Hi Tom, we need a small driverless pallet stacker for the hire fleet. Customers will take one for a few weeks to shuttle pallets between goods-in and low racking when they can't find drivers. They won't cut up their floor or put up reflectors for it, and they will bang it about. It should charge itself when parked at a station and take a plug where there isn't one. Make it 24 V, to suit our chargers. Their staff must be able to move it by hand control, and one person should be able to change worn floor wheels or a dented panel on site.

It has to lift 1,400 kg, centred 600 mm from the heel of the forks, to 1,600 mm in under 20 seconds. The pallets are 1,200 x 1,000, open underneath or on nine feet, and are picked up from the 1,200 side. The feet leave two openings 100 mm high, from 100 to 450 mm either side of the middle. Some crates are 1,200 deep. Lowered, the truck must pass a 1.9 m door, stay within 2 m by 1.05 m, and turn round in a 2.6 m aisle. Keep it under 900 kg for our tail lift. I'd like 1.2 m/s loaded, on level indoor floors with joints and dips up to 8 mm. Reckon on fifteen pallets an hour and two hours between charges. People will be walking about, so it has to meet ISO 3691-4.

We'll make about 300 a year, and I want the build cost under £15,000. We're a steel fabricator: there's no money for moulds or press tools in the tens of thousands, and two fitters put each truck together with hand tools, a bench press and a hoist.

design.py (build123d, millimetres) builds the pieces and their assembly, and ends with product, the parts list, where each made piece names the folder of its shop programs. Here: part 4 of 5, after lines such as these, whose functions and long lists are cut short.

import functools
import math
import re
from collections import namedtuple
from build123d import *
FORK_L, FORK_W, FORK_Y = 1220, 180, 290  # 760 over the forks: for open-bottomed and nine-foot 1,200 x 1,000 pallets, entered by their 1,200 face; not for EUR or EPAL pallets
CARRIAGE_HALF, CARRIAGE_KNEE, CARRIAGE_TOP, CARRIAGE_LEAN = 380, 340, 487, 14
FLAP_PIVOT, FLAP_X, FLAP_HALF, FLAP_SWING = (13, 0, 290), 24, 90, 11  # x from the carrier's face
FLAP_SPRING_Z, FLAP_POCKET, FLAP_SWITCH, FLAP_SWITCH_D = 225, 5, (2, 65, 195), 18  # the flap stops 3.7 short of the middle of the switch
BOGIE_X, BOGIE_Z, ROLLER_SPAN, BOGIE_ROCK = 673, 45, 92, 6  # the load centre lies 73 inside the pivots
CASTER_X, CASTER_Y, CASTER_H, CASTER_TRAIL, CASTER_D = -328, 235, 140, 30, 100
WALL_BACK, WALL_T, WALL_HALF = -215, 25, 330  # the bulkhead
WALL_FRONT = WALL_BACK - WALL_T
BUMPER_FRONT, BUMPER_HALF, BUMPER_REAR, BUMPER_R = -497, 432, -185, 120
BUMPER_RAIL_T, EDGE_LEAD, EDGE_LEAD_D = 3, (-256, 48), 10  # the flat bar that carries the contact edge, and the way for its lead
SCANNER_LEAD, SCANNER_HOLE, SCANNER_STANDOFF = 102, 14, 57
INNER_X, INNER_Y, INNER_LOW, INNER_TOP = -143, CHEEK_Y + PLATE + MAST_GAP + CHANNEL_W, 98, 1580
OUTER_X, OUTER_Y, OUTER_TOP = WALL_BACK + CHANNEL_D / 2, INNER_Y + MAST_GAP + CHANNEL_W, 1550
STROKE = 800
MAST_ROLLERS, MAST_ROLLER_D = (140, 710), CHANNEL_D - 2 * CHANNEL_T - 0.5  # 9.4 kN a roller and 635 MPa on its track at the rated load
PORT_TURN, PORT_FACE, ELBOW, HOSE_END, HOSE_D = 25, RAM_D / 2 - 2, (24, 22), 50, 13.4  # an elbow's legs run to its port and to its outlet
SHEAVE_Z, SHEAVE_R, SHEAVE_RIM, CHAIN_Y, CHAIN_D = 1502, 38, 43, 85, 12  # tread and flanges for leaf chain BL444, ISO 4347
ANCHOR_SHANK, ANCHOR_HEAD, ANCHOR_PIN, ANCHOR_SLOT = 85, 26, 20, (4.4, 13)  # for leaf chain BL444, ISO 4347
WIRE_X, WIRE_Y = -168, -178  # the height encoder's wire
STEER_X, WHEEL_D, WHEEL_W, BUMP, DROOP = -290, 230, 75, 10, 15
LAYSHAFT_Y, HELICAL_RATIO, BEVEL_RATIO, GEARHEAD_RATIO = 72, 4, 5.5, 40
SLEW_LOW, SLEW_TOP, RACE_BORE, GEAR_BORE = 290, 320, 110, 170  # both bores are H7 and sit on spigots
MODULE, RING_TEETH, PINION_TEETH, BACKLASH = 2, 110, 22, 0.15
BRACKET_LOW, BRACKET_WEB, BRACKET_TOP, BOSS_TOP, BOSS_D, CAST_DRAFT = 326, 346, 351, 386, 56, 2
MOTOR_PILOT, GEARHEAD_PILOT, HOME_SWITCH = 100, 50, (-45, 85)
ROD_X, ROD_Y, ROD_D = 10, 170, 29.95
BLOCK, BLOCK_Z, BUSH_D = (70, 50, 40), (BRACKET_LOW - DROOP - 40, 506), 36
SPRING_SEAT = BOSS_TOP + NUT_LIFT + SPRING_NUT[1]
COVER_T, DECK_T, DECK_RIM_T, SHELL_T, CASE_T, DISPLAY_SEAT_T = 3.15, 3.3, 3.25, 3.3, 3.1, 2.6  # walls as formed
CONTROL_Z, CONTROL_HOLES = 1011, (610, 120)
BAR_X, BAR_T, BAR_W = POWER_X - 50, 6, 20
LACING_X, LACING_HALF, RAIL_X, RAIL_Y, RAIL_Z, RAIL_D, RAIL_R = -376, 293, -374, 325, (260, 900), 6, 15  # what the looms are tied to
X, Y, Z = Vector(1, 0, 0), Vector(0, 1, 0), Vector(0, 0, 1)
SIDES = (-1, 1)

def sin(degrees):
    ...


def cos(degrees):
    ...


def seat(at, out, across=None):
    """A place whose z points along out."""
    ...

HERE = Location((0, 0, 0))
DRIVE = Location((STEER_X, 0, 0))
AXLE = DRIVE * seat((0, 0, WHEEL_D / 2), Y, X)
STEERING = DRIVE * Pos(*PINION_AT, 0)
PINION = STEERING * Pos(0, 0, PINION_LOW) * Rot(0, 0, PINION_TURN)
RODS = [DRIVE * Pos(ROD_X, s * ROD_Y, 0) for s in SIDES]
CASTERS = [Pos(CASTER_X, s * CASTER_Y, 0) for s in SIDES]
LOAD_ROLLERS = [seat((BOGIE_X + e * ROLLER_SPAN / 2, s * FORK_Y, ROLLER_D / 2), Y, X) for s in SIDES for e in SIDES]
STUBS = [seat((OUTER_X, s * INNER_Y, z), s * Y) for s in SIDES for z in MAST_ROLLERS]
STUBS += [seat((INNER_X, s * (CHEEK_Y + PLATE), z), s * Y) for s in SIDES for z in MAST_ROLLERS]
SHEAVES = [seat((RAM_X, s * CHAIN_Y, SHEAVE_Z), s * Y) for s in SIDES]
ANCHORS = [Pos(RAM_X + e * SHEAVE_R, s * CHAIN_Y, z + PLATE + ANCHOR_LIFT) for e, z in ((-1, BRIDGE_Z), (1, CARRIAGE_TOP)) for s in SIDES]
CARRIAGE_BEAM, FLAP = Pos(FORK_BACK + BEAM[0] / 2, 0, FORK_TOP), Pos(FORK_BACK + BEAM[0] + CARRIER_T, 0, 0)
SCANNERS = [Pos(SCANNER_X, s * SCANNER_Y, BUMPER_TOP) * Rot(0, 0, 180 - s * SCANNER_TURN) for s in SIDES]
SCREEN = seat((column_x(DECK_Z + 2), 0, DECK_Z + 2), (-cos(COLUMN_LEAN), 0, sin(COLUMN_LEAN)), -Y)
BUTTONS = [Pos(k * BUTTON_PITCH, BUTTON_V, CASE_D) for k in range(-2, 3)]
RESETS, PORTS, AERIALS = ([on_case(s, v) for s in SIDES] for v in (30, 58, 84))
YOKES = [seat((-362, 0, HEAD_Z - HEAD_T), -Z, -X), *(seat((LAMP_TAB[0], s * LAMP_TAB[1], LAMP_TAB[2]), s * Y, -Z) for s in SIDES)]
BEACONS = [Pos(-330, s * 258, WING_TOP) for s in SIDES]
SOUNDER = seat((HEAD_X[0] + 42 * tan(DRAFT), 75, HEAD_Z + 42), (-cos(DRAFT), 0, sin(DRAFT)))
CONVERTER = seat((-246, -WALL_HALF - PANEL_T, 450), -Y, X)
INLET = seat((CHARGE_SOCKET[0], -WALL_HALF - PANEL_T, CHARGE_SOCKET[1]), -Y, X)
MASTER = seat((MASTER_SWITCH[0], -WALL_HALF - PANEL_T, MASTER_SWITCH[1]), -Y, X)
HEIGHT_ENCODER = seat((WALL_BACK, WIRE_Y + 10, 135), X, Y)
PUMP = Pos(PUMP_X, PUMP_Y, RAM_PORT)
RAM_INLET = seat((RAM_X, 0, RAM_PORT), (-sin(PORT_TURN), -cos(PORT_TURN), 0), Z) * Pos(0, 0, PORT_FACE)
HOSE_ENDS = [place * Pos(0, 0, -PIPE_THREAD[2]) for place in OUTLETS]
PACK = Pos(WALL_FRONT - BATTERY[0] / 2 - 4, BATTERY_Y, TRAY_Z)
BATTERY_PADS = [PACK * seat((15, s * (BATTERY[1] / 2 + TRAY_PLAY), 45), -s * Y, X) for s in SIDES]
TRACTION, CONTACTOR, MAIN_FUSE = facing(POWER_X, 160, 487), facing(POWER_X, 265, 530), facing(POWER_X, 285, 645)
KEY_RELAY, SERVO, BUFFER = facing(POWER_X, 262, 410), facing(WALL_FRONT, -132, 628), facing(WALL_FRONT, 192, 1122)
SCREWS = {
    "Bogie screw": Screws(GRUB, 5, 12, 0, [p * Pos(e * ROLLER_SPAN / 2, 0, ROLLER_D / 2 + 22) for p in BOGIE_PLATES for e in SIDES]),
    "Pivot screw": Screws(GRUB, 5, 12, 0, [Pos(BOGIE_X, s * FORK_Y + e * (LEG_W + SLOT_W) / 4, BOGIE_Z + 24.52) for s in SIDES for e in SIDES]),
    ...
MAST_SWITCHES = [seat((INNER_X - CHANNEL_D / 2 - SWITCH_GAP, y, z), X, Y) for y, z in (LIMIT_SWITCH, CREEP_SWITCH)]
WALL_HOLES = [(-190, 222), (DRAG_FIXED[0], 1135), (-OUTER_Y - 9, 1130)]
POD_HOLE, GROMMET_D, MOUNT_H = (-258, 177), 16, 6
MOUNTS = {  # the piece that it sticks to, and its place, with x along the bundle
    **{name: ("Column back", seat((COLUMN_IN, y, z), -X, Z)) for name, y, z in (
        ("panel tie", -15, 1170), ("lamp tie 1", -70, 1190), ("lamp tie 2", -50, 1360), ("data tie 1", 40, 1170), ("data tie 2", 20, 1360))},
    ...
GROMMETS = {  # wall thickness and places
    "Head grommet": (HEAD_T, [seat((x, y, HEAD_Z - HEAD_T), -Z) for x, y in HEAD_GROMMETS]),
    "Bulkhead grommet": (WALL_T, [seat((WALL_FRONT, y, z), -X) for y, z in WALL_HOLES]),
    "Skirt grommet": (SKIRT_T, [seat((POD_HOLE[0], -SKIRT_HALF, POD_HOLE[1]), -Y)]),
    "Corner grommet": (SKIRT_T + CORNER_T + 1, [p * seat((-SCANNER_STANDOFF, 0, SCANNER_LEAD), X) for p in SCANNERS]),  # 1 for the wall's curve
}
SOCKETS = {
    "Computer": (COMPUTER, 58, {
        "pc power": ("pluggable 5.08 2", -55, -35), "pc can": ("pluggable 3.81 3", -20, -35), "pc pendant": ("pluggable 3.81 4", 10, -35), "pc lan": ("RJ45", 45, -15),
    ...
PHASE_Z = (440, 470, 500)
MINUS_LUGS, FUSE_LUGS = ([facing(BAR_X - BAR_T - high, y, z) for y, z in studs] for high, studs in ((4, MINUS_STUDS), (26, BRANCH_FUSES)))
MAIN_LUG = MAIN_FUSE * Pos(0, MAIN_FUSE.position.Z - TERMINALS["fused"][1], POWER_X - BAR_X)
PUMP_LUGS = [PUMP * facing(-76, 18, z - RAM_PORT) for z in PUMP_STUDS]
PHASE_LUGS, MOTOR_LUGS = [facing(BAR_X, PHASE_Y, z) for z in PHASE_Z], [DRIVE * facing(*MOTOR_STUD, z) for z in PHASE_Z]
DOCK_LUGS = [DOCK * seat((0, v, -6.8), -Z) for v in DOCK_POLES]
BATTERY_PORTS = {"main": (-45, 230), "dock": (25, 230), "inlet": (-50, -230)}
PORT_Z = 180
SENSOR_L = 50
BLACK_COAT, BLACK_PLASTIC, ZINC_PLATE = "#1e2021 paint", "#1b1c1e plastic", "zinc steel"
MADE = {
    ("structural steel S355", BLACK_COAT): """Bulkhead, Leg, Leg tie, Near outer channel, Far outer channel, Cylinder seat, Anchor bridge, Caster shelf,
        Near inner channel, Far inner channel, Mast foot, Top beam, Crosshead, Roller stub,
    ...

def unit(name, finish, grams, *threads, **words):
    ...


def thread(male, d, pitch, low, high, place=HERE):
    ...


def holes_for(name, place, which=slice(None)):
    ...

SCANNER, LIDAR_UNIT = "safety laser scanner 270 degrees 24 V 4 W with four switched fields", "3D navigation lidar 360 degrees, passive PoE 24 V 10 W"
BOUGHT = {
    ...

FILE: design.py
    **{f"{name} ring nut": unit(f"knurled ring nut M{d} x 1", "nickel", round(d * d / 60), thread(False, d, 1, low, high)) for name, d, low, high in (
        ("Head", 22, -6, 0), ("Stop", 22, -6, 0), ("Switch", 22, -6, 0), ("Button", 19, -CASE_T - 4, -CASE_T), ("Aerial", 10, -CASE_T - 3, -CASE_T))},
    "Contact edge": unit("safety contact edge 28 x 34, self-adhesive, with 8k2 end resistor", "black rubber", 900, material="rubber EPDM"),
    "Scanner": unit(SCANNER, BLACK_COAT, 190, *holes_for("Scanner screw", SCANNERS[0], slice(4))),
    "Scanner optics": unit(SCANNER, "#2a78c8 plastic", 40),
    "Scanner cap": unit(SCANNER, BLACK_PLASTIC, 20),
}
PIECES = {name.strip(): {"folder": name.strip().lower().replace(" ", "_"), "material": material, "finish": finish} for (material, finish), names in MADE.items() for name in names.split(",")}
PIECES |= BOUGHT | {name: {"bought": f"{s.kind} M{s.d}x{s.length}"} for name, s in SCREWS.items()}


# What moves, what is joined, and the order of assembly


def named(text):
    """Copies from a list such as "Hatch, Leg 1-2, Sheave 2, Hatch screw"; a set of screws gives all of them."""
    found = []
    for entry in text.split(","):
        name, first, last = re.fullmatch(r"\s*(\D+?)(?: (\d+)(?:-(\d+))?)?\s*", entry).groups()
        count = len(SCREWS[name].seats) if name in SCREWS else 1
        found += [f"{name}-{n}" for n in range(int(first or 1), int(last or first or count) + 1)]
    return found


def joined(kind, *lines):
    """Joins from lines "these: those". Those are shared out evenly among these, in order."""
    pairs = [map(named, line.split(":")) for line in lines]
    return [[these[k * len(these) // len(those)], other, kind] for these, those in pairs for k, other in enumerate(those)]


def put(text, way=None, travel=100, **words):
    copies = [text] if text[0] == "@" else named(text)
    return {"put": copies, **words} | ({"from": way, "travel": travel} if way else {})


def out_of(place):
    return place.z_axis.direction


def each(text, places, travel=50, sign=1):
    """Puts copies, each along the z of its place; those that come the same way share a step."""
    ways = {}
    for copy, place in zip(named(text), places):
        ways.setdefault(tuple(round(sign * n, 4) for n in out_of(place)), []).append(copy)
    return [{"put": copies, "from": way, "travel": travel} for way, copies in ways.items()]


def driven(*names, clear=10):
    return [step for name in names for step in each(name, SCREWS[name].seats, SCREWS[name].length + clear)]


def group(name, *steps):
    return {"group": name, "steps": list(steps)}


def hinge(name, on, place, moves=None, **words):
    return {"name": name, "type": "hinge", "on": on, "moves": moves or name, "at": place.position, "axis": out_of(place), **words}


def slide(name, on, moves, at, span):
    return {"name": name, "type": "slide", "on": on, "moves": moves, "at": at, "axis": Z, "range": span}


def mounts_on(*hosts):
    return ", ".join(f"Tie mount {n}" for n, (host, _) in enumerate(MOUNTS.values(), 1) if host in hosts)


BODIES = {
    "chassis": "Bulkhead",
    "drive carrier": """Ring bracket, Centring ring, Guide rod 1-2, Spring sleeve 1-2, Spring nut 1-2, End washer 1-4, Rod screw, Slewing race, Slewing screw, Traction motor, Traction brake, Traction encoder, Motor screw,
        Steering gearhead, Steering motor, Gearhead screw, Pinion shroud, Shroud screw, Home switch, Switch nut 1, Small lug nut 1-3""",
    "drive head": "Slewing gear, Gear ring screw, Gearbox case",
    "drive wheel": "Gearbox output, Wheel centre, Drive tyre, Wheel screw",
    "layshaft": "Gearbox layshaft",
    "traction rotor": "Gearbox input, Coupling hub 1-2, Hub screw, Coupling spider, Traction rotor",
    "steering pinion": "Steering output, Steering pinion, Pinion washer, Pinion screw",
    "steering rotor": "Steering rotor",
    "inner mast": """Near inner channel, Far inner channel, Mast foot, Top beam, Crosshead, Beam screw, Sheave axle, Sheave bearing inner 1-2, End washer 5-6, Axle screw,
        Roller stub 1-4, Mast shim 1-4, Mast roller race 1-4, Cylinder rod, Spherical washer 2, Rod end screw""",
    "carriage": f"""Fork 1-2, Fork doubler 1-4, Fork tube 1-2, Fork tip 1-2, Tip sensor 1-2, Carriage face, Carriage top, Carriage beam, Carriage cheek 1-2, Carriage side 1-2, Heel gusset 1-2, Roller stub 5-8,
        Mast shim 5-8, Mast roller race 5-8, Chain anchor 3-4, Chain pin 3-4, Pin clip 3-4, Anchor nut 3-4, Anchor lock nut 3-4, Split pin 3-4, Draw wire end,
        Flap carrier, Carrier screw, Flap lug 1-2, Flap pin 1-2, Flap spring, Pallet switch, Pallet switch nut, Switch nut 4-5, Chain end 2, Chain end screw 3-4, {mounts_on("Carriage cheek 2", "Carriage beam", "Fork 1", "Fork 2")}""",
    "pallet flap": "Pallet flap, Flap peg",
    **{f"sheave {n}": f"Sheave {n}, Sheave bearing outer {n}" for n in (1, 2)},
    **{f"mast roller {n}": f"Mast roller {n}" for n in range(1, 9)},
    **{f"bogie {n}": ", ".join(f"{name} {count * (n - 1) + 1}-{count * n}" for name, count in (
        ("Bogie plate", 2), ("Bogie bush", 2), ("Roller axle", 2), ("Roller bearing inner", 4), ("Roller shim", 4), ("Bogie screw", 4))) for n in (1, 2)},
    **{f"load roller {n}": f"Load roller {n}, Roller bearing outer {2 * n - 1}-{2 * n}" for n in range(1, 5)},
    **{f"caster {part} {n}": f"Caster {part} {n}" for part in ("fork", "wheel") for n in (1, 2)},
}
JOINTS = [
    slide("suspension", "chassis", "drive carrier", (STEER_X + ROD_X, 0, BRACKET_LOW), (-DROOP, BUMP)),  # it droops only into a dip in the floor
    hinge("steering", "drive carrier", DRIVE * Pos(0, 0, SLEW_LOW), "drive head", range=(-90, 90)),
    hinge("traction", "drive head", AXLE, "drive wheel"),
    slide("mast", "chassis", "inner mast", (OUTER_X, 0, MAST_ROLLERS[1]), (0, STROKE)),
    slide("forks", "inner mast", "carriage", (INNER_X, 0, MAST_ROLLERS[1]), (0, STROKE)),
    hinge("layshaft", "drive head", DRIVE * Pos(0, LAYSHAFT_Y, WHEEL_D)),
    hinge("traction rotor", "drive head", DRIVE * Pos(0, 0, SLEW_LOW)),
    hinge("steering pinion", "drive carrier", PINION),
    hinge("steering rotor", "drive carrier", STEERING * Pos(0, 0, BRACKET_TOP + 80)),
    hinge("pallet flap", "carriage", FLAP * seat(FLAP_PIVOT, Y), range=(0, FLAP_SWING)),
    *(hinge(f"sheave {n}", "inner mast", seat(p.position, Y)) for n, p in enumerate(SHEAVES, 1)),
    *(hinge(f"mast roller {n}", "inner mast" if n <= 4 else "carriage", p * Pos(0, 0, 13)) for n, p in enumerate(STUBS, 1)),
    *(hinge(f"bogie {n}", "chassis", seat((BOGIE_X, s * FORK_Y, BOGIE_Z), Y), range=(-BOGIE_ROCK, BOGIE_ROCK)) for n, s in enumerate(SIDES, 1)),
    *(hinge(f"load roller {n}", f"bogie {(n + 1) // 2}", p) for n, p in enumerate(LOAD_ROLLERS, 1)),
    *(hinge(f"caster fork {n}", "chassis", p * Pos(0, 0, CASTER_H - 20)) for n, p in enumerate(CASTERS, 1)),
    *(hinge(f"caster wheel {n}", f"caster fork {n}", p * seat((CASTER_TRAIL, 0, CASTER_D / 2), Y)) for n, p in enumerate(CASTERS, 1)),
]
COUPLES = [
    {"follows": "layshaft", "drive": "traction", "ratio": BEVEL_RATIO, "between": named("Gearbox layshaft, Gearbox output"), "unit": True},
    {"follows": "traction rotor", "drive": "layshaft", "ratio": -HELICAL_RATIO, "between": named("Gearbox input, Gearbox layshaft"), "unit": True},
    {"follows": "steering pinion", "drive": "steering", "ratio": -RING_TEETH / PINION_TEETH, "between": named("Steering pinion, Slewing gear")},
    {"follows": "steering rotor", "drive": "steering pinion", "ratio": GEARHEAD_RATIO, "between": named("Steering rotor, Steering output"), "unit": True},
    {"follows": "forks", "drive": "mast", "ratio": 1, "cable": True},  # the leaf chains: the forks rise twice as far as the inner mast
]
STOP_PAIRS = [
    {"joint": "suspension", "at": -DROOP, "between": named("Ring bracket, Guide block 1")},
    {"joint": "suspension", "at": BUMP, "between": named("End washer 1, Guide block 1")},
    *({"joint": "mast", "at": end, "between": named("Cylinder rod, Cylinder barrel")} for end in (0, STROKE)),
    *({"joint": "pallet flap", "at": end, "between": named("Pallet flap, Flap carrier")} for end in (0, FLAP_SWING)),
]
SPRINGS = [
    *({"copy": f"Drive spring-{n}", "from": ["chassis", p.position + Z * BLOCK_Z[1]], "to": ["drive carrier", p.position + Z * SPRING_SEAT]} for n, p in enumerate(RODS, 1)),
    {"copy": "Flap spring-1", "from": ["carriage", FLAP.position + (-FLAP_POCKET, 0, FLAP_SPRING_Z)], "to": ["pallet flap", FLAP.position + (FLAP_X, 0, FLAP_SPRING_Z)]},
]


def leaf_chain(k):
    """From the bridge up over a sheave and down to the carriage."""
    fixed, lifted = (ANCHORS[n].position + Z * ANCHOR_HEAD for n in (k, k + 2))
    wrap = [["inner mast", SHEAVES[k].position + Vector(-cos(t), 0, sin(t)) * SHEAVE_R, (sin(t), 0, cos(t))] for t in range(0, 181, 45)]
    return {"d": CHAIN_D, "finish": "blackened steel", "through": [["chassis", fixed, Z], *wrap, ["carriage", lifted, -Z]]}  # leaf chain BL444, 44.5 kN, as a round cord


DRAW_WIRE = {"d": 1, "finish": "stainless steel", "through": [["chassis", (WIRE_X, WIRE_Y, HEIGHT_ENCODER.position.Z + 52), Z], ["carriage", (WIRE_X, WIRE_Y, CARRIAGE_TOP - 20), Z]]}

OUTERS, INNERS, SKIRTS = (f"Near {name}, Far {name}" for name in ("outer channel", "inner channel", "skirt"))
JOINS = joined(
    "weld",
    f"Bulkhead: Leg 1-2, {OUTERS}, Cylinder seat, Anchor bridge, Caster shelf 1-2, {SKIRTS}, Top frame, Battery tray, Long post 1-4, Panel lug 1-2",
    "Leg tie: Leg 1-2", f"{OUTERS}: Leg 1-2", f"Mast yoke: {OUTERS}",
    f"{SKIRTS}: Caster shelf 1-2", f"{SKIRTS}: Bumper ledge 1-2", f"{SKIRTS}: Side post 1-2", "Top frame: Side post 1-2, Cover lug 1-2", "Side post 1-2: Loom rail 1-2",
    f"Mast foot: {INNERS}", f"{INNERS}, Carriage cheek 1-2: Roller stub 1-8", "Top beam: Crosshead",
    "Fork 1-2: Fork doubler 1-4", "Fork doubler 2-3: Fork tube 1-2", "Fork 1-2: Fork tip 1-2", "Fork 1-2: Carriage side 1-2", "Carriage beam: Fork 1-2, Carriage cheek 1-2, Carriage side 1-2",
    "Carriage face: Fork 1-2, Carriage cheek 1-2, Carriage side 1-2, Carriage top", "Flap carrier: Flap lug 1-2", "Carriage top: Carriage cheek 1-2, Carriage side 1-2",
    "Fork 1-2: Heel gusset 1-2", "Fork 1-2: Carriage cheek 1-2", "Carriage beam: Heel gusset 1-2", "Carriage face: Heel gusset 1-2", "Carriage cheek 1-2: Heel gusset 1-2", "Pallet flap: Flap peg",
    "Column: Column back, Head plate", "Head plate: Column back, Lidar post 1-4", "Near panel: Short post 1-4", "Bumper plate: Bumper rail", "Conduit: Conduit bracket 1-2",
) + joined(
    "press",
    "Leg 1-2: Bogie pin 1-4", "Bogie plate 1-4: Bogie bush 1-4", "Load roller 1-4: Roller bearing outer 1-8", "Guide block 1-4: Guide bush 1-4", "Ring bracket: Guide rod 1-2, Centring ring",
    "Sheave 1-2: Sheave bearing outer 1-2", "Roller stub 1-8: Mast roller race 1-8", "Flap lug 1-2: Flap pin 1-2", "Conduit: Conduit bush 1-2",
) + joined(
    "glue", "Nose cover: Cover hook 1-2", "Bumper rail: Contact edge", "Display: Display glass", "Near panel: Rating plate", "Hatch: Hatch plate", "Battery tray: Battery pad 1-2", "Guide rod 1-2: Spring sleeve 1-2",
    *(f"{host}: Tie mount {n}" for n, (host, _) in enumerate(MOUNTS.values(), 1)),
) + joined("magnet", "Far panel: Pendant")


def bogie_steps(n):
    rollers = []
    for k in (2 * n - 1, 2 * n):
        bearings = [put(f"Roller bearing inner {b}, Roller bearing outer {b}", s * Y, 30) for b, s in zip((2 * k - 1, 2 * k), SIDES)]
        rollers.append(group(f"roller {k}", put(f"Load roller {k}"), *bearings, put(f"Roller axle {k}", Y), *(put(f"Roller shim {b}", s * Y, 30) for b, s in zip((2 * k - 1, 2 * k), SIDES))))
    return [
        *rollers,
        *(group(f"bogie plate {k}", put(f"Bogie plate {k}"), put(f"Bogie bush {k}", Y, 20)) for k in (2 * n - 1, 2 * n)),
        group(f"bogie {n}", put(f"@bogie plate {2 * n - 1}"), put(f"@roller {2 * n - 1}", Y), put(f"@roller {2 * n}", Y), put(f"@bogie plate {2 * n}", Y), put(f"Bogie screw {4 * n - 3}-{4 * n}", Z, 30)),
        put(f"@bogie {n}", Z), put(f"Bogie pin {2 * n - 1}", -Y, 40), put(f"Bogie pin {2 * n}", Y, 40),
    ]


def anchor_steps(n):
    return [
        group(f"anchor {n}", put(f"Chain anchor {n}"), put(f"Chain pin {n}", -Y, 40), put(f"Pin clip {n}", Z, 15), put(f"Anchor lock nut {n}", -Z, 70)),
        put(f"@anchor {n}", Z, 60), put(f"Anchor nut {n}", -Z, 30), put(f"Split pin {n}", X, 30),
    ]


def lamp_steps(n):
    pivots = slice(2 * n - 2, 2 * n)
    return [put(f"Line lamp {n}, Lamp lens {n}", out_of(YOKES[n - 1])), *each(f"Lamp screw {2 * n - 1}-{2 * n}", SCREWS["Lamp screw"].seats[pivots], 15)]


CHASSIS_STEPS = [
    put("Leg tie"), put("Leg 1", -Y), put("Leg 2", Y), put("Bulkhead", Z), put(OUTERS, X), put("Mast yoke", -X),
    put("Cylinder seat", X, 150), put("Anchor bridge", X, 150), put("Caster shelf 1-2, Battery tray, Long post 1-4, Panel lug 1-2", -X), put(SKIRTS, -X, 250), put("Bumper ledge 1-2", -X, 250),
    put("Side post 1-2", Z), put("Top frame", -X, 200), put("Cover lug 1-2", Z), put("Loom rail 1-2", -X),
    put("Bulkhead grommet 1-3", -X, 30), put("Skirt grommet", -Y, 30), put(mounts_on("Caster shelf 1"), Z), put(mounts_on("Near skirt"), Y, 20), put(mounts_on("Battery tray"), -Z),
    put(mounts_on("Bulkhead"), -X, 20), put(mounts_on("Side post 2"), -Y, 20),
    *bogie_steps(1), *bogie_steps(2), *driven("Pivot screw"),
    *(put(f"Caster plate {n}, Caster fork {n}, Caster wheel {n}", -Z, 150) for n in (1, 2)), *driven("Caster screw"),
    put("Spherical washer 1, Cylinder collar", Z), put("Cylinder barrel, Cylinder rod", Z, 1300), put("End washer 7", -Z, 30), *driven("Cylinder screw"), put("Spherical washer 2", Z), put("Ram elbow", out_of(RAM_INLET), 11),
]
DRIVE_STEPS = [
    group("steering gear", put("Steering gearhead, Steering motor, Steering rotor, Steering output"), put("Steering pinion", -Z), put("Pinion washer", -Z), *driven("Pinion screw")),
    *(group(f"guide {n}", put(f"Guide block {n}"), put(f"Guide bush {n}", Z)) for n in range(1, 5)),
    group("ring bracket", put("Ring bracket"), put("Centring ring", -Z, 30)),
    group("traction motor", put("Traction motor, Traction rotor, Traction brake, Traction encoder"), put("Coupling hub 2", -Z, 30), put("Hub screw 2", -X, 20)),
    group(
        "drive", put("Gearbox case, Gearbox input, Gearbox layshaft, Gearbox output"), put("Wheel centre, Drive tyre", -Y, 160), *driven("Wheel screw"),
        put("Coupling hub 1", Z, 30), put("Hub screw 1", X, 20), put("Coupling spider", Z, 30),
        put("Slewing race, Slewing gear", Z), *driven("Gear ring screw"), put("@ring bracket", Z), *driven("Slewing screw"), put("Guide rod 1-2", Z, 130), put("Home switch", Z), put("Switch nut 1", Z, 40),
        put("@traction motor", Z, 270), *driven("Motor screw", clear=300), put("@steering gear", Z, 380), *driven("Gearhead screw"),
        put("Pinion shroud", -Z, 60), *driven("Shroud screw"),
        put("@guide 1", -Z), put("@guide 2", -Z), put("End washer 1-2", -Z), put("Rod screw 1-2", -Z, 30),
        put("Spring sleeve 1-2", Z, 200), put("Spring nut 1-2", Z, 200), put("Drive spring 1-2", Z, 200), put("@guide 3", Z), put("@guide 4", Z),
        put("End washer 3-4", Z), put("Rod screw 3-4", Z, 30),  # fitted while a bench press holds the upper blocks down; they keep the springs captive
    ),
    put("@drive", -X, 350), put("Block shim 1-2", path=[(0, 0, -70), (-120, 0, 0), (0, 0, 20), (-200, 0, 0)]), put("Block shim 3-4", path=[(0, 0, 70), (-320, 0, 0)]), *driven("Block screw"),
    put("Pump unit", path=[(-47, 0, 0), (0, 0, 30), (-250, 0, 0)]), *driven("Pump screw"), put("Hose end 1-2", Z, 30),
    put("Trough spacer 1-4", X), put("Chain trough", X, 150), *driven("Trough screw"), put("Height encoder, Chain end 1", X), *driven("Encoder screw"), put("Mast switch, Creep switch, Chain end screw 1-2", X), put("Switch nut 2-3", X, 25),
]
HEAD_STEPS = [
    group("column", put("Column"), put("Column back", X), put("Head plate", Z), put("Lidar post 1-4", Z),
          put(mounts_on("Column back"), -X, 15), put(mounts_on("Head plate"), Z), put("Head grommet 1-4", -Z, 20)),
    put("@column", Z, 500), *driven("Column screw", "Yoke screw"),
    group("head camera", put("Camera guard"), put("Head camera", Z), *driven("Head camera screw")), put("@head camera", -Z), *driven("Guard screw"),
    *each("Lamp yoke 1-3", YOKES), *driven("Lamp yoke screw", clear=60), *(step for n in (1, 2, 3) for step in lamp_steps(n)),
    group("head shell", put("Head shell"), *each("Status lamp 1-2, Sounder", [*BEACONS, SOUNDER]), *each("Head ring nut 1-3", [*BEACONS, SOUNDER], 30, -1)),
    group("lidar", put("Lidar plate"), put("Lidar, Lidar optics", Z), *driven("Lidar screw")),
    put("Screen back", out_of(SCREEN)), *driven("Back plate screw"),
    group(
        "screen", put("Screen housing"), put("Display, Display glass", out_of(SCREEN)),
        *each("Key switch, Push button 1-4, Reset button 1-2, Pendant port, Service port, Aerial 1-2", [SCREEN * p for p in BUTTONS + RESETS + PORTS + AERIALS], 30),
        *each("Button ring nut 1-9, Aerial ring nut 1-2", [SCREEN * p for p in BUTTONS + RESETS + PORTS + AERIALS], 20, -1), put(mounts_on("Display"), -out_of(SCREEN)),
    ),
]
MAST_STEPS = [
    *anchor_steps(1), *anchor_steps(2),
    group(
        "carriage", put("Carriage beam"), put("Fork 1-2", -Z), put("Fork tube 1-2", -Z), put("Fork doubler 1-4", -Z), put("Fork tip 1-2", X), put("Heel gusset 1-2", -Z, 200), put("Carriage cheek 1-2", Z), put("Carriage face", X),
        put("Carriage top", Z, 260), put("Carriage side 1", -Y), put("Carriage side 2", Y), *each("Roller stub 5-8", STUBS[4:]), *each("Mast shim 5-8", STUBS[4:]), *each("Mast roller race 5-8, Mast roller 5-8", 2 * STUBS[4:]),
        put("Tip sensor 1-2", X), put("Switch nut 4-5", -X, 45), *anchor_steps(3), *anchor_steps(4), put("Draw wire end", -Z), put(mounts_on("Fork 1", "Fork 2"), -Z),
        put(f"Chain end 2, {mounts_on('Carriage beam')}", -X), put("Chain end screw 3-4", -X), put(mounts_on("Carriage cheek 2"), -Y),
        group("flap", put("Pallet flap"), put("Flap peg", -X)),
        group("flap unit", put("Flap carrier"), put("Flap lug 1-2, Flap spring", X), put("@flap", X), put("Flap pin 1", -Y, 30), put("Flap pin 2", Y, 30)),
        put("@flap unit", -Z, 320), *driven("Carrier screw"), put("Pallet switch", -X), put("Pallet switch nut", -X, 45),
    ),
    group(
        "sheave head", put("Top beam"), put("Crosshead", -Z), put("Sheave axle", Y, 200),
        *(step for n, s in enumerate(SIDES, 1) for step in (group(f"sheave {n}", put(f"Sheave {n}"), put(f"Sheave bearing inner {n}, Sheave bearing outer {n}", s * Y)), put(f"@sheave {n}", s * Y))),
        *each("End washer 5-6", SHEAVES), *driven("Axle screw"),
    ),
    group("inner mast", put("Mast foot"), put(INNERS, Z), *each("Roller stub 1-4", STUBS), *each("Mast shim 1-4", STUBS), *each("Mast roller race 1-4, Mast roller 1-4", 2 * STUBS[:4]), put("@carriage", Z, INNER_TOP)),
    put("@inner mast", Z, 1700), put("@sheave head", Z, 250), *driven("Beam screw", "Rod end screw"), put("Energy chain", in_place="threaded"),  # it is fed in and clipped to its ends
    group("mast camera", put("Camera bracket"), put("Mast camera", -Y), *driven("Mast camera screw")), put("@mast camera", -Y), *driven("Mast screw"),
    group("conduit", put("Conduit"), put("Conduit bracket 1-2", -Y)), put("@conduit", -Y), *driven("Conduit screw"), put("Conduit bush 1", -Z, 20), put("Conduit bush 2", Z, 20),
    put("Fork prop", Y), *driven("Prop screw"),
]
EQUIPMENT_STEPS = [
    put("Steering drive", -X, 200), put("Buffer", path=[(-10, 0, 0), (0, 0, 6), (-200, 0, 0)]), *driven("Servo screw", "Buffer screw"),
    group(
        "power plate", put("Power plate"), put(f"Traction controller, Contactor, Main fuse, Key relay, Bar insulator, {mounts_on('Power plate')}", -X), *driven("Controller screw", "Switchgear screw"),
        put("Minus bar, Plus bar, Link bar", -X), *driven("Insulator screw"), put("Terminal nut 1-5, Terminal stud 1-4, Steering fuse, Pump fuse, Control fuse, Key fuse", -X),
    ),
    put("@power plate", -X, 200), *driven("Power plate screw"),
    group(
        "control plate", put("Control plate"), put("Computer, Ethernet switch, Safety controller, Distributor, Board spacer 1-5", -X), *driven("Module screw"),
        put("Vehicle board", -X), *driven("Board screw"),
    ),
    put("@control plate", -X, 250), *driven("Control plate screw"), put("Lacing bar", -X, 200), *driven("Lacing screw"),
    *each("Battery pad 1-2", BATTERY_PADS), put("Battery", -X, 250), put("Battery strap", -X, 250), *driven("Strap screw", "Tray screw"),
]

COVER_STEPS = [
    *(group(f"scanner {n}", put(f"Scanner hood {n}"), put(f"Scanner {n}, Scanner optics {n}, Scanner cap {n}", p.x_axis.direction),
            *each(f"Scanner screw {4 * n - 3}-{4 * n}", SCREWS["Scanner screw"].seats[4 * n - 4:])) for n, p in enumerate(SCANNERS, 1)),
    group("bumper", put("Bumper plate"), put("Bumper rail", -Z), put("Contact edge", -Z)),
    *(put(f"Corner plate {n}", p.x_axis.direction) for n, p in enumerate(SCANNERS, 1)), *driven("Corner screw"), *each("Corner grommet 1-2", GROMMETS["Corner grommet"][1], 30),
    put("@bumper", -X, 350), *driven("Bumper screw"), put("Hatch", -X), *driven("Hatch screw"), put("Hatch plate", -X),
    group("near panel", put("Near panel"), put("Short post 1-4", -Y), put("Converter, Charge inlet, Rating plate", -Y), *driven("Converter screw", "Inlet screw"),
          put("Battery switch, Switch handle", -Y), put("Switch ring nut", Y)),
    group("far panel", put("Far panel"), put("Dock block", Y), *driven("Dock screw"), put("Charge contact 1-3", Y), put("Contact nut 1-3", -Y), put("Large lug nut 1-3", -Y)),  # with its three leads under these nuts
    put("@near panel", -Y), put("@far panel", Y), *driven("Panel screw"), put("Large lug nut 4-10, Small lug nut 1-10", -X, 20), put("Pod", -Y), *driven("Pod screw"),
    *(put(f"@scanner {n}", p.x_axis.direction) for n, p in enumerate(SCANNERS, 1)), *driven("Hood screw"),
    put("@screen", out_of(SCREEN)), *driven("Display screw"), put("Column strip 1", -Y, 30), put("Column strip 2", Y, 30), *driven("Strip screw"),
    put("Shell washer 1-4", Z, 20), put("@head shell", Z), put("@lidar", Z), *driven("Head screw"),
    group("cover", put("Nose cover"), put("Cover hook 1-2", X)), put("@cover", path=[(0, 0, 15), (-300, 0, 0)]), *driven("Cover screw"),
    group("deck", put("Deck"), put("Stop plate 1-2", Z), put("Stop button 1-2", Z), put("Stop ring nut 1-2", -Z), put(mounts_on("Deck"), -Z)),
    put("@deck", -X, 250), *driven("Deck screw"), put("Pendant, Pendant stop", Y),
]


# Rails: battery 24 V, 200 A slow fuse, 250 A contactor: traction controller (75 A; phases 78 A, 215 A for seconds), steering drive (17 A, 25 A fuse),
#   pump (120 A for a lift of 16 s, which at 15% duty heats its leads as 46 A would; 125 A fuse). With the controls that is 147 A, and 221 A for those 16 s.
#   Ahead of the contactor: 2 A fuse, key switch, key relay's coil (0.1 A). 12 A fuse, key relay's contact (9 A), distributor's first rail: both drives' key inputs, and the isolated converter.
#   Converter, distributor's second rail: computer with pendant, Ethernet switch with lidar and mast camera, vehicle board, and through the buffer the safety controller with scanners and brake coils (2.7 A).
# The key inputs keep the drives' logic and encoders alive and precharge their capacitors. The contactor closes only after that, and its mirror contact shows a weld.
# The torque-off inputs and CAN ports of the drives, and the battery's CAN port, are isolated from BAT-; each has its own wire back to GND.
# The safety controller reads wheel speed, steering angle and the creep switch itself. From these it picks the scanners' field (fast, slow, turning, docking) and allows 0.3 m/s with the forks over 200.
# The traction controller then ramps at 0.25 m/s2, under the 0.8 at which a rated load 1.2 m tall unloads the casters at full lift. It limits the wheel's torque to 200 Nm, which the tyre passes at a friction of 0.5.
# Both brake coils hang on the safety controller's two-pole outputs and on nothing else. The traction controller can only ask for their release, over CAN.
# Both stages fall together: 9 Nm, 1.7 kN at the tyre, which keeps rolling. Laden that is 0.81 m/s2, under the 2.0 at which the casters unload with the forks 200 up.
# Only when the truck runs forks first with the forks over 200 does the 2 Nm stage fall alone (0.18 m/s2 laden), and the other at rest or after 2 s.
# The buffer feeds the safety controller for 3 s after key-off or a loss of power, so those stops are staged alike.
# A scanner's trip brakes the truck by its motor, then takes the torque off; the contactor stays in. Stop buttons and contact edge take it off at once and drop the contactor. All apply the brake and cut the supply to pump solenoid and lowering valve.
# The key selects automatic or manual, each on its own safe input. In manual, torque, brake release and lift need the pendant's enabling switch held in its middle position; speed is held to 0.3 m/s, and fields and edge are muted.
# The pendant's stop button works in both modes. It and the enabling switch each reach the safety controller on two channels of their own.
# Deck, screen and far panel are wired on the bench, and plug into the truck.
# The battery switch opens the battery's own contactor and charge relays. A charge port is dead until a charger answers on its pilot, and while one does, the battery's interlock contact forbids driving.
# The traction controller reads its encoder and the steering home switch. The steering drive reads its absolute encoder.
# The vehicle board reads height encoder, mast, pallet and tip switches and buttons, and drives lamps and sounder.
# CAN is one line of screened twisted pair: traction controller (120 ohms), safety controller, computer, vehicle board, battery, steering drive (120 ohms). The pendant has a bus of its own.

FREE = {  # free lengths between ends and holds
    "U out/U in": 155, "V out/V in": 155, "W out/W in": 155, "tray tie/servo supply": 145, "steering fuse/tray tie": 260, "pump fuse/tray tie": 245,
    "steering minus/tray tie": 190, "pump minus/tray tie": 180, "tray tie/pump in": 225, "tray tie/pump out": 210, "inlet port/inlet": 215,
    "traction feedback/drive tie": 220, "traction feedback/home": 170, "drive tie/encoder": 135, "servo motor/steering motor": 120,
    "servo feedback/steering encoder": 125, "bar 1/bar 2": 140, "bar 2/bar 3": 190, "bar 2/panel tie": 305, "bar 3/bar 4": 145, "bar 3/switch power": 225,
    "bar 3/pc power": 75, "bar 3/clean side": 150, "bar 4/far 1": 175, "bar 4/battery side": 110, "far 1/far 2": 135, "far 2/far 3": 150, "far 3/far 4": 225,
    "far 3/coil": 135, "far 3/traction signals": 200, "far 3/control minus": 245, "bar 1/near 1": 165, "bar 1/mast switch": 150, "near 1/near 2": 100,
    "near 1/J2": 205, "near 2/near 3": 210, "near 2/solenoid": 110, "near 2/servo signals": 255, "near 3/near 4": 215, "near 3/valve": 125,
    "J4/lamp tie 1": 195, "lamp tie 1/lamp tie 2": 180, "lamp tie 2/head tie 3": 265, "head tie 3/head tie 1": 135, "head tie 3/head tie 2": 195,
    "head tie 3/sounder": 170, "head tie 3/line 1": 180, "head tie 2/line 3": 230, "head tie 2/status 2": 160, "head tie 1/line 2": 230,
    "head tie 1/status 1": 160, "pc aerial far/data tie 1": 170, "pc display/data tie 1": 185, "pc camera/data tie 1": 190, "pc service/data tie 1": 195,
    "pc aerial near/data tie 1": 195, "lan 2/data tie 1": 270, "data tie 1/display": 185, "data tie 1/service port": 225, "data tie 1/aerial 1": 205,
    "data tie 1/aerial 2": 245, "data tie 1/data tie 2": 200, "data tie 2/head camera": 460, "pc lan/lan 1": 110, "lan 3/mast camera": 845,
    "pendant plug/pendant": 435, "J3/fork tie 1": 235, "fork tie 1/fork tie 2": 155, "fork tie 2/chain 1": 180, "cheek tie 2/beam tie 3": 215,
    "cheek tie 2/beam tie 4": 175, "beam tie 3/beam tie 2": 145, "beam tie 2/beam tie 1": 150, "chain 1/chain 2": 1015, "cheek tie 1/cheek tie 2": 150,
    "chain 2/cheek tie 1": 110, "tip tie 2/tip 2": 115, "beam tie 1/tip tie 1": 1200, "tip tie 1/tip 1": 115, "main port/main fuse": 155,
    "dock port/contact 1": 360, "dock port/contact 2": 255, "bar 2/J1": 135, "bar 2/J5": 220, "bar 2/pc pendant": 145, "bar 3/safety supply": 265,
    "bar 4/safety io": 80, "bar 4/safety scanners": 115, "far 2/control fuse": 165, "far 2/key fuse": 140, "far 3/relay": 185, "far 4/creep": 230,
    "near 2/battery signals": 220, "near 2/master": 190, "near 2/inlet pilot": 105, "near 2/sensor tie": 190, "sensor tie/speed": 170, "sensor tie/angle": 205,
    "near 4/encoder tie": 300, "encoder tie/height": 170, "data tie 2/lidar": 280, "cheek tie 2/pallet": 175, "beam tie 4/tip tie 2": 1186, "bar 2/pc can": 310,
    "pump/ram": 304, "far 4/scanner 2": 195, "near 4/converter": 495, "near 4/skirt tie": 305, "near 4/scanner 1": 195, "skirt tie/edge": 175,
    "main port/minus tie": 180, "minus tie/main minus": 72, "pilot plug/dock pilot": 225, "panel tie/screen socket": 65, "panel tie/hand socket": 62,
    "bar 3/safety stops": 220, "bar 3/safety encoders": 185, "bar 4/safety manual": 105, "bar 4/safety brakes": 155, "bar 4/buffer": 225,
    "far 1/pilot socket": 105, "bar 1/deck socket": 220, "sensor tie/brake": 165, "screen plug/screen tie": 145, "screen tie/key": 155,
    "screen tie/button 1": 110, "screen tie/button 2": 80, "screen tie/button 3": 95, "screen tie/button 4": 130, "screen tie/reset 1": 190,
    "screen tie/reset 2": 165, "hand plug/pendant port": 230, "deck plug/deck tie 1": 245, "deck tie 1/deck tie 2": 310, "deck tie 1/stop 1": 190,
    "deck tie 2/stop 2": 175,
}


def end(on, by, at, out, place=HERE, row=None, **words):
    """A terminal, lead or socket of a unit that stands at place."""
    plane = Plane(place)
    ways = {key: plane.from_local_coords(way) - plane.origin for key, way in (("out", out), ("row", row)) if way}
    return {"on": named(on)[0], "by": by, "at": plane.from_local_coords(at), **ways, **words}


def plugs(*names, **words):
    return {name: end(on, kind, (u, v, face), Z, place, X, keyed="coding keys and labels", **words) for on, (place, face, table) in SOCKETS.items() for name, (kind, u, v) in table.items() if name in names}


def headers(*refs, **words):
    return {ref: {"board": "Vehicle board-1", "ref": ref, **words} for ref in refs}


def ties(bundle, *names):
    return {name: {"tie": f"Tie mount-{list(MOUNTS).index(name) + 1}", "at": (MOUNTS[name][1] * Pos(0, 0, MOUNT_H + bundle / 2)).position, "along": MOUNTS[name][1].x_axis.direction} for name in names}


PAIRS = {  # where the control loom parts from a sub-assembly: its harness, the kind of plug, and the step after which it is plugged
    "deck": ("Deck loom", "Micro-Fit 2x2", "@deck"), "screen": ("Screen loom", "Micro-Fit 2x9", "@screen"),
    "hand": ("Pendant port lead", "Micro-Fit 2x6", "@screen"), "pilot": ("Dock pilot lead", "Micro-Fit 2x1", "Panel screw-8"),
}


def pair_end(name, way, **words):
    """One half of an inline pair, which is tied to the mount of that name."""
    return end(f"Tie mount {list(MOUNTS).index(name) + 1}", PAIRS[name][1], (0, 0, MOUNT_H + 5), way, MOUNTS[name][1], Y, **words)


def pair_sockets():
    return {f"{name} socket": pair_end(name, -X, mates=f"{loom}.{name} plug") for name, (loom, *_) in PAIRS.items()}


def pair_plug(name):
    return {f"{name} plug": pair_end(name, X, mates=f"Control loom.{name} socket", after=PAIRS[name][2])}


def rail_ties(side, *heights):
    name, number = ("near", 1) if side < 0 else ("far", 2)
    return {f"{name} {k}": {"tie": f"Loom rail-{number}", "at": (RAIL_X - 8, side * (RAIL_Y - 8), z), "along": Z} for k, z in enumerate(heights, 1)}


def run(first, *rest, **words):
    *points, last = rest
    return {"via": [first, FREE.get(f"{first}/{last}", 0), *points, last], **words}


def wires(a, b, size, amps, rows):
    """Single wires from rows "net pin pin colour"."""
    return [[net, f"{a}.{p}", f"{b}.{q}", f"{size} {colour}", amps] for net, p, q, colour in map(str.split, rows.split(","))]


def cable(a, b, kind, d, amps, rows=None):
    cores = {"cores": [[*row.split(), amps] for row in rows.split(",")]} if rows else {"amps": amps}
    return {"kind": kind, "d": d, "from": a, "to": b, **cores}


def harness(name, ends, runs, single=(), cables=(), holds=None, after="Panel screw-8"):
    return {"name": name, "after": after, "ends": ends, "holds": holds or {}, "runs": runs, "wires": [wire for some in single for wire in some], "cables": cables}


def in_screen(u, v, w):
    return (SCREEN * Pos(u, v, w)).position


def ring_lug(on, d, place, out, **words):
    return end(on, f"ring M{d}", place.position, out, row=out_of(place), **words)


def minus_stud(n, out):
    return ring_lug(f"Terminal stud {n}", 8, MINUS_LUGS[n - 1], out)


def fuse_stud(n, out):
    return ring_lug(("Steering fuse", "Pump fuse", "Control fuse", "Key fuse")[n], 6, FUSE_LUGS[n], out)


def battery_port(name, **words):
    return {f"{name} port": end("Battery", "SB175", (*BATTERY_PORTS[name], PORT_Z), -Z, PACK, X, keyed="housing colour", **words)}


def power_harnesses():
    main = harness(
        "Battery lead", battery_port("main") | {"main fuse": ring_lug("Main fuse", 8, MAIN_LUG, Z), "main minus": minus_stud(4, (0, 0.87, 0.5))},
        [run("main port", "main fuse"), run("main port", (-380, 256, 735), "minus tie"), run("minus tie", "main minus")],
        [wires("main port", "main fuse", "50 mm2 silicone", 147, "BAT+ 1 1 red"), wires("main port", "main minus", "50 mm2 silicone", 147, "BAT- 2 1 black")], holds=ties(14, "minus tie"))
    phases = [harness(
        f"Motor phase {phase}", {f"{phase} out": ring_lug("Traction controller", 6, source, -Y), f"{phase} in": ring_lug("Traction motor", 6, motor, Y)},
        [run(f"{phase} out", (BAR_X - 24, 41, z), f"{phase} in")], [wires(f"{phase} out", f"{phase} in", "35 mm2 flex", 78, f"{phase} 1 1 orange")])
        for phase, z, source, motor in zip("UVW", PHASE_Z, PHASE_LUGS, MOTOR_LUGS)]
    branches = harness(
        "Pump and steering supply", plugs("servo supply") | {
            "steering fuse": fuse_stud(0, -Y), "pump fuse": fuse_stud(1, -Y), "steering minus": minus_stud(2, -Y), "pump minus": minus_stud(3, -Y),
            **{name: ring_lug("Pump unit", 8, place, Y) for name, place in zip(("pump in", "pump out"), PUMP_LUGS)}},
        [*(run(name, "tray tie") for name in ("steering fuse", "pump fuse", "steering minus", "pump minus")), *(run("tray tie", name) for name in ("pump in", "pump out", "servo supply"))],
        [wires("pump fuse", "pump in", "25 mm2 flex", 46, "PUMP+ 1 1 red"), wires("pump minus", "pump out", "25 mm2 flex", 46, "BAT- 1 1 black"),
         wires("steering fuse", "servo supply", "AWG14 silicone", 17, "STEER+ 1 1 red"), wires("steering minus", "servo supply", "AWG14 silicone", 17, "BAT- 1 2 black")], holds=ties(14, "tray tie"))
    inlet = harness(
        "Charge socket lead", battery_port("inlet") | {"inlet": end("Charge inlet", "lead", (0, 0, -42), -Z, INLET, X, pitch=24)},
        [run("inlet port", (-350, -218, 750), "inlet")], [wires("inlet port", "inlet", "25 mm2 flex", 70, "CHARGE+ 1 1 red, CHARGE- 2 2 black")])
    dock = harness(
        "Dock lead", battery_port("dock", after="Panel screw-8") | {f"contact {n}": ring_lug(f"Contact nut {n}", 8, place, out) for n, place, out in zip((1, 2), DOCK_LUGS, ((-0.28, 0, 0.96), Z))},
        [run("dock port", (-290, 280, 680), (-284, 310, 580), "contact 1"), run("dock port", (-272, 280, 680), "contact 2")],
        [wires("dock port", "contact 1", "25 mm2 flex", 70, "DOCK+ 1 1 red"), wires("dock port", "contact 2", "25 mm2 flex", 70, "DOCK- 2 1 black")], after="Contact nut-3")
    pilot = harness(
        "Dock pilot lead", pair_plug("pilot") | {"dock pilot": ring_lug("Contact nut 3", 8, DOCK_LUGS[2], (0.5, 0, 0.87))},
        [run("pilot plug", (-270, 321, 683), (-250, 318, 600), "dock pilot")], [wires("pilot plug", "dock pilot", "AWG22", 0.01, "PILOT2 1 1 brown")], after="Contact nut-3")
    # The hose stands in an arch behind the bulkhead, with 25 straight above each ferrule and an inner radius of 74, where SAE 100R16 allows 50.
    pump, ram = (place.position + Z * (HOSE_END + 25) for place in HOSE_ENDS)
    arch = [(pump + ram) / 2 + (pump - ram) * (cos(t) / 2) + Z * ((pump - ram).length * sin(t) / 2) for t in range(0, 181, 30)]
    hose = harness(
        "Lift hose", {name: end(on, "fitting", (0, 0, HOSE_END), Z, HOSE_ENDS[n - 1], drawn=f"Hose end-{n}") for n, name, on in ((1, "pump", "Pump unit"), (2, "ram", "Ram elbow"))},
        [run("pump", *arch, "ram")], cables=[{"kind": "black steel-braid hydraulic hose 13.4x6.4, SAE 100R16, 345 bar", "d": HOSE_D, "from": "pump", "to": "ram"}], after="Hose end-2")
    return [main, *phases, branches, inlet, dock, pilot, hose]


def drive_harnesses():
    top, aside = BRACKET_TOP + 202, DRIVE * Rot(0, 0, 125)
    traction = harness(
        "Traction feedback", plugs("traction feedback") | {
            "encoder": end("Traction encoder", "lead", (29, 0, BRACKET_TOP + 294), X, aside),
            "home": end("Home switch", "M8 3", (*HOME_SWITCH, SLEW_TOP + 2 + SENSOR_L), Z, DRIVE, X)},
        [run("traction feedback", (-392, 165, 480), (-372, 162, 555), "drive tie", cover="spiral"), run("drive tie", "encoder"),
         run("traction feedback", (-400, 150, 418), (-365, 105, 418), (-345, 88, 430), "home")],
        [wires("traction feedback", "home", "AWG24 flex", 0.05, "HOME+ 3 1 brown, HOME- 8 3 blue, HOME 4 2 black")],
        [cable("traction feedback", "encoder", "4x0.14 robot cable", 3.6, 0.1, "ENC+ 1 1 brown, ENC- 6 2 white, ENC_A 2 3 green, ENC_B 7 4 yellow")],
        ties(6, "drive tie"))
    motor = harness(
        "Steering motor lead", plugs("servo motor") | {"steering motor": end("Steering motor", "lead", (-12, 10, top), Z, STEERING, Y)},
        [run("servo motor", (-335, -106, 616), "steering motor")], [wires("servo motor", "steering motor", "AWG14 silicone", 17, "SU 1 1 brown, SV 2 2 black, SW 3 3 grey")])
    encoder = harness(
        "Steering encoder lead", plugs("servo feedback") | {"steering encoder": end("Steering motor", "lead", (-8, -18, top), Z, STEERING, Y)},
        [run("servo feedback", (-328, -158, 616), "steering encoder", cover="twisted")],
        [wires("servo feedback", "steering encoder", "AWG24 flex", 0.1, "ABS+ 1 1 red, ABS- 4 2 black, ABS_A 2 3 blue, ABS_B 5 4 white")])
    return [traction, motor, encoder]


FRONT_ROW = ["key", *(f"button {n}" for n in range(1, 5))]
HAND_BUS = "HAND+ GND HAND_H HAND_L".split()
HAND_SAFE = [f"{switch}_{channel}" for switch in ("HALT", "ENABLE") for channel in ("A+", "A", "B+", "B")]


def hand_cores(nets, first=1):
    """Rows for the pendant's cores, which start at pin 1 and land on the pins from first on."""
    colours = "red blue yellow green brown white grey pink violet black orange turquoise".split()
    return ",".join(f"{net} {k + 1} {first + k} {colours[first + k - 1]}" for k, net in enumerate(nets))


def control_ends():
    return headers("J1", "J2", "J5") | plugs(
        *SOCKETS["Safety controller"][2], "pc power", "pc can", "pc pendant", "switch power", "battery side", "clean side", "traction signals", "servo signals", "battery signals", "buffer") | pair_sockets() | {
        "control fuse": fuse_stud(2, (0, 0.87, 0.5)), "key fuse": fuse_stud(3, Z), "control minus": minus_stud(1, (0, 0.96, -0.28)),
        "relay": end("Key relay", "spade 6.3", (0, 0, 26), Z, KEY_RELAY, X, pitch=7), "coil": end("Contactor", "spade 4.8", (0, -48, 26), -Y, CONTACTOR, X, pitch=9),
        "solenoid": end("Pump unit", "spade 4.8", (-66, 0, 185), Z, PUMP, Y, pitch=12), "valve": end("Pump unit", "spade 4.8", (-82, 22, 0), -Y, PUMP, X, pitch=12),
        "converter": end("Converter", "screw", (-4, -95, 22), -Y, CONVERTER, X, pitch=8),
        "master": end("Battery switch", "screw", (0, 0, -30), -Z, MASTER, X, pitch=8),
        "inlet pilot": end("Charge inlet", "lead", (-26, 0, -32), -X, INLET, Y), "brake": end("Traction brake", "lead", (62, 0, BRACKET_TOP + 270), X, DRIVE * Rot(0, 0, 225)),
        "speed": end("Traction encoder", "lead", (29, 0, BRACKET_TOP + 300), X, DRIVE * Rot(0, 0, 245)), "angle": end("Steering motor", "lead", (14, 16, BRACKET_TOP + 202), Z, STEERING),
        "height": end("Height encoder", "M5 3", (-20, 35, 20), Y, HEIGHT_ENCODER, keyed="label"),
        "mast switch": end("Mast switch", "M8 3", (0, 0, -SENSOR_L), -Z, MAST_SWITCHES[0], X), "creep": end("Creep switch", "M8 4", (0, 0, -SENSOR_L), -Z, MAST_SWITCHES[1], X),
        "edge": end("Contact edge", "M5 3", (EDGE_LEAD[0], -BUMPER_HALF, EDGE_LEAD[1]), Y),
        **{f"scanner {n}": end(f"Scanner {n}", "M8 8", (-30, 0, SCANNER_LEAD), -X, place) for n, place in enumerate(SCANNERS, 1)}}


def control_runs():
    trunk = [
        *(run(f"{name} {k}", f"{name} {k + 1}", cover="ties") for name in ("bar", "near", "far") for k in (1, 2, 3)),
        run("bar 1", "near 1", cover="spiral"), run("bar 4", (-372, 290, 915), "far 1", cover="spiral"), run("bar 2", (-368, -45, 1000), (-335, -30, 1075), "panel tie", cover="spiral")]
    branches = {
        "bar 1": ["mast switch"], "bar 2": ["J1", "J5", "pc pendant", "pc can"], "bar 3": ["switch power", "pc power", "clean side", "safety stops", "safety supply", "safety encoders"],
        "bar 4": ["battery side", "safety io", "safety scanners", "safety manual", "safety brakes"], "panel tie": ["screen socket", "hand socket"], "near 1": ["J2"], "near 2": ["solenoid", "battery signals", "master", "inlet pilot"],
        "near 3": ["valve"], "far 2": ["control fuse", "key fuse"], "far 3": ["coil", "relay"], "far 4": ["creep"]}
    led = [
        run("bar 1", (-335, -205, 1010), (-275, -205, 1070), "deck socket", cover="sleeve"), run("bar 4", (-355, 195, 1020), (-330, 192, 1095), "buffer", cover="ties"),
        run("near 2", (-385, -260, 700), (-340, -180, 664), "servo signals", cover="ties"), run("near 2", (-360, -270, 698), "sensor tie"), run("sensor tie", "speed"), run("sensor tie", (-338, -105, 678), (-342, -78, 625), "angle"),
        run("far 3", (-392, 270, 470), "traction signals", cover="ties"), run("far 3", (-392, 270, 505), (-394, 200, 555), "control minus"), run("far 1", (-345, 312, 795), "pilot socket"), run("sensor tie", (-352, -100, 660), (-358, -72, 630), "brake", cover="sleeve"),
        run("near 4", (-366, -312, 215), (-320, -298, 176), (-275, -300, 176), *((POD_HOLE[0], y, POD_HOLE[1]) for y in (-318, -338)), (-252, -358, 215), "converter", cover="sleeve"),
        run("near 4", (-358, -318, 215), (-320, -318, 172), (-275, -316, 169), "skirt tie", cover="sleeve"),
        run("skirt tie", (-256, -305, 75), *((EDGE_LEAD[0], y, EDGE_LEAD[1]) for y in (-322, -380)), "edge", cover="sleeve"),
        run("near 4", (-398, -280, 200), (-385, -225, 176), "encoder tie"), run("encoder tie", (WALL_FRONT - 8, *WALL_HOLES[0]), (WALL_BACK, *WALL_HOLES[0]), "height"),
        *(run(f"{side} 4", *((place * Pos(u, 0, z)).position for u, z in ((-88, 140), (-80, 107))), f"scanner {n}", cover="sleeve") for n, side, place in zip((1, 2), ("near", "far"), SCANNERS))]
    return [*trunk, *(run(hold, name, cover="ties") for hold, names in branches.items() for name in names), *led]


def control_wires():
    return [
        wires("key fuse", "screen socket", "AWG22", 0.1, "KEY+ 1 1 orange"), wires("screen socket", "relay", "AWG22", 0.1, "KEY_ON 2 1 yellow"), wires("relay", "battery side", "AWG22", 0.1, "BAT- 2 7 black"),
        wires("control fuse", "relay", "AWG14", 9, "CTL+ 1 3 red"), wires("relay", "battery side", "AWG14", 9, "KEYED+ 4 1 orange"), wires("control minus", "battery side", "AWG14", 8.3, "BAT- 1 2 black"),
        wires("battery side", "converter", "AWG16", 8.2, "CONV+ 3 1 orange, BAT- 4 2 black"),
        wires("battery side", "traction signals", "AWG22", 0.3, "LOGIC1 5 4 orange"), wires("battery side", "servo signals", "AWG22", 0.5, "LOGIC2 6 4 orange"),
        wires("converter", "clean side", "AWG16", 7.3, "CLEAN+ 3 1 red, GND 4 2 blue"), wires("clean side", "pc power", "AWG20", 1.8, "PC+ 3 1 red, GND 4 2 blue"),
        wires("clean side", "switch power", "AWG22", 0.9, "LAN+ 5 1 red, GND 6 2 blue"), wires("clean side", "buffer", "AWG20", 2.7, "SAFETY+ 7 1 red, GND 8 2 blue"),
        wires("buffer", "safety supply", "AWG20", 2.7, "HELD+ 3 1 red, GND 4 2 blue"),
        wires("safety brakes", "brake", "AWG22 flex", 0.4, "SOFT+ 1 1 red, SOFT- 2 2 black"), wires("safety brakes", "brake", "AWG22 flex", 0.9, "HARD+ 3 3 orange, HARD- 4 4 brown"),
        wires("safety manual", "screen socket", "AWG24", 0.01, "MODE+ 9 3 red, AUTO 10 4 green, MANUAL 11 5 white"),
        wires("clean side", "J1", "AWG20", 2.7, "+24V 9 1 red, GND 10 4 blue"), wires("J1", "safety io", "AWG22", 1.8, "+24V 5 1 red, SAFE24 2 2 violet"),
        wires("safety io", "coil", "AWG22", 0.5, "COIL+ 3 1 violet, COIL- 4 2 blue"), wires("safety io", "coil", "AWG22", 0.01, "MIRROR+ 5 3 red, MIRROR 6 4 white"),
        wires("safety io", "traction signals", "AWG24", 0.1, "STO1 7 1 violet, STO2 8 2 grey, GND 9 3 blue"), wires("safety io", "servo signals", "AWG24", 0.1, "STO3 10 1 violet, STO4 11 2 grey, GND 12 3 blue"),
        wires("battery signals", "master", "AWG24", 0.05, "PACK_ON+ 4 1 red, PACK_ON 10 2 white"), wires("battery signals", "safety stops", "AWG24", 0.01, "UNPLUGGED+ 6 15 red, UNPLUGGED 12 16 white"),
        wires("battery signals", "inlet pilot", "AWG22", 0.01, "PILOT1 5 1 brown"), wires("battery signals", "pilot socket", "AWG22", 0.01, "PILOT2 11 1 brown"),
        *(wires("J5", "screen socket", "AWG24", 0.01, f"VIN {n} {2 * n + 4} red, KEY{n} {n + 8} {2 * n + 5} white") for n in range(1, 5)),
        wires("safety stops", "deck socket", "AWG22", 0.05, "STOP_A 1 1 orange, STOP_B 2 2 grey, SAFE_A 3 3 orange, SAFE_B 4 4 grey"),
        *(wires("safety stops", "screen socket", "AWG24", 0.01, f"RESET{n}+ {2 * n + 5} {2 * n + 12} red, RESET{n} {2 * n + 6} {2 * n + 13} white") for n in (1, 2)),
        wires("J2", "solenoid", "AWG22", 1, "LIFT24 1 1 violet, PUMP 6 2 brown"), wires("J2", "valve", "AWG22", 0.8, "LIFT24 2 1 violet, LOWER 7 2 brown"),
        wires("J2", "mast switch", "AWG24", 0.02, "VIN 4 1 brown, GND 5 3 blue, MAST 9 2 black")]


def control_cables():
    def screened(a, b, rows):
        return cable(a, b, "2x2x0.14 screened twisted-pair cable", 4, 0.1, rows)

    def in_order(name, first, cores):
        """Rows for a cable whose cores land on a plug's pins from first on."""
        colours = "brown blue black white green yellow grey pink".split()
        return ",".join(f"{name}{core} {first + k} {k + 1} {colours[k]}" for k, core in enumerate(cores.split()))

    return [
        screened("traction signals", "safety supply", "CANH 5 3 yellow, CANL 6 4 green, GND 7 5 blue"), screened("safety supply", "pc can", "CANH 3 1 yellow, CANL 4 2 green, GND 5 3 blue"),  # in twin ferrules
        screened("pc can", "J1", "CANH 1 3 yellow, CANL 2 6 green"), screened("J5", "battery signals", "CANH 7 1 yellow, CANL 15 2 green, GND 13 3 blue"),
        screened("battery signals", "servo signals", "CANH 7 5 yellow, CANL 8 6 green, GND 9 7 blue"),
        screened("pc pendant", "hand socket", hand_cores(HAND_BUS)), cable("safety manual", "hand socket", "8x0.14 cable", 4.9, 0.01, hand_cores(HAND_SAFE, 5)),
        cable("safety encoders", "speed", "3x2x0.14 screened robot cable", 4, 0.1, in_order("SPEED", 1, "+ - _SIN+ _SIN- _COS+ _COS-")),
        cable("safety encoders", "angle", "3x2x0.14 screened robot cable", 4, 0.1, in_order("ANGLE", 7, "+ - _CLOCK+ _CLOCK- _DATA+ _DATA-")),
        cable("safety stops", "creep", "4x0.14 cable", 4, 0.03, "LOW+ 11 1 brown, LOW_A 12 2 white, LOW- 13 3 blue, LOW_B 14 4 black"),
        cable("J2", "height", "2x0.14 cable", 3.4, 0.02, "VIN 3 1 brown, HEIGHT 8 2 white"), cable("safety stops", "edge", "2x0.14 cable", 3.4, 0.01, "EDGE_A 5 1 brown, EDGE_B 6 2 white"),
        *(cable("safety scanners", f"scanner {n}", "8x0.14 cable", 4.9, 0.2, in_order(f"SCAN{n}", 8 * n - 7, "+ - _OSSD_A _OSSD_B _FIELD_A1 _FIELD_A2 _FIELD_B1 _FIELD_B2")) for n in (1, 2))]


def control_harness():
    lacing = {f"bar {k}": {"tie": "Lacing bar-1", "at": (LACING_X + back, y, CONTROL_Z - CONTROL_HOLES[1] / 2 + up), "along": Y}
              for k, (y, back, up) in enumerate(((-230, 10, 0), (-95, 3, 18), (85, 3, 18), (225, 10, 0)), 1)}
    holds = lacing | rail_ties(-1, 840, 745, 545, 340) | rail_ties(1, 830, 700, 555, 340) | ties(10, "panel tie") | ties(8, "sensor tie") | ties(4, "encoder tie", "skirt tie")
    return harness("Control loom", control_ends(), control_runs(), control_wires(), control_cables(), holds)
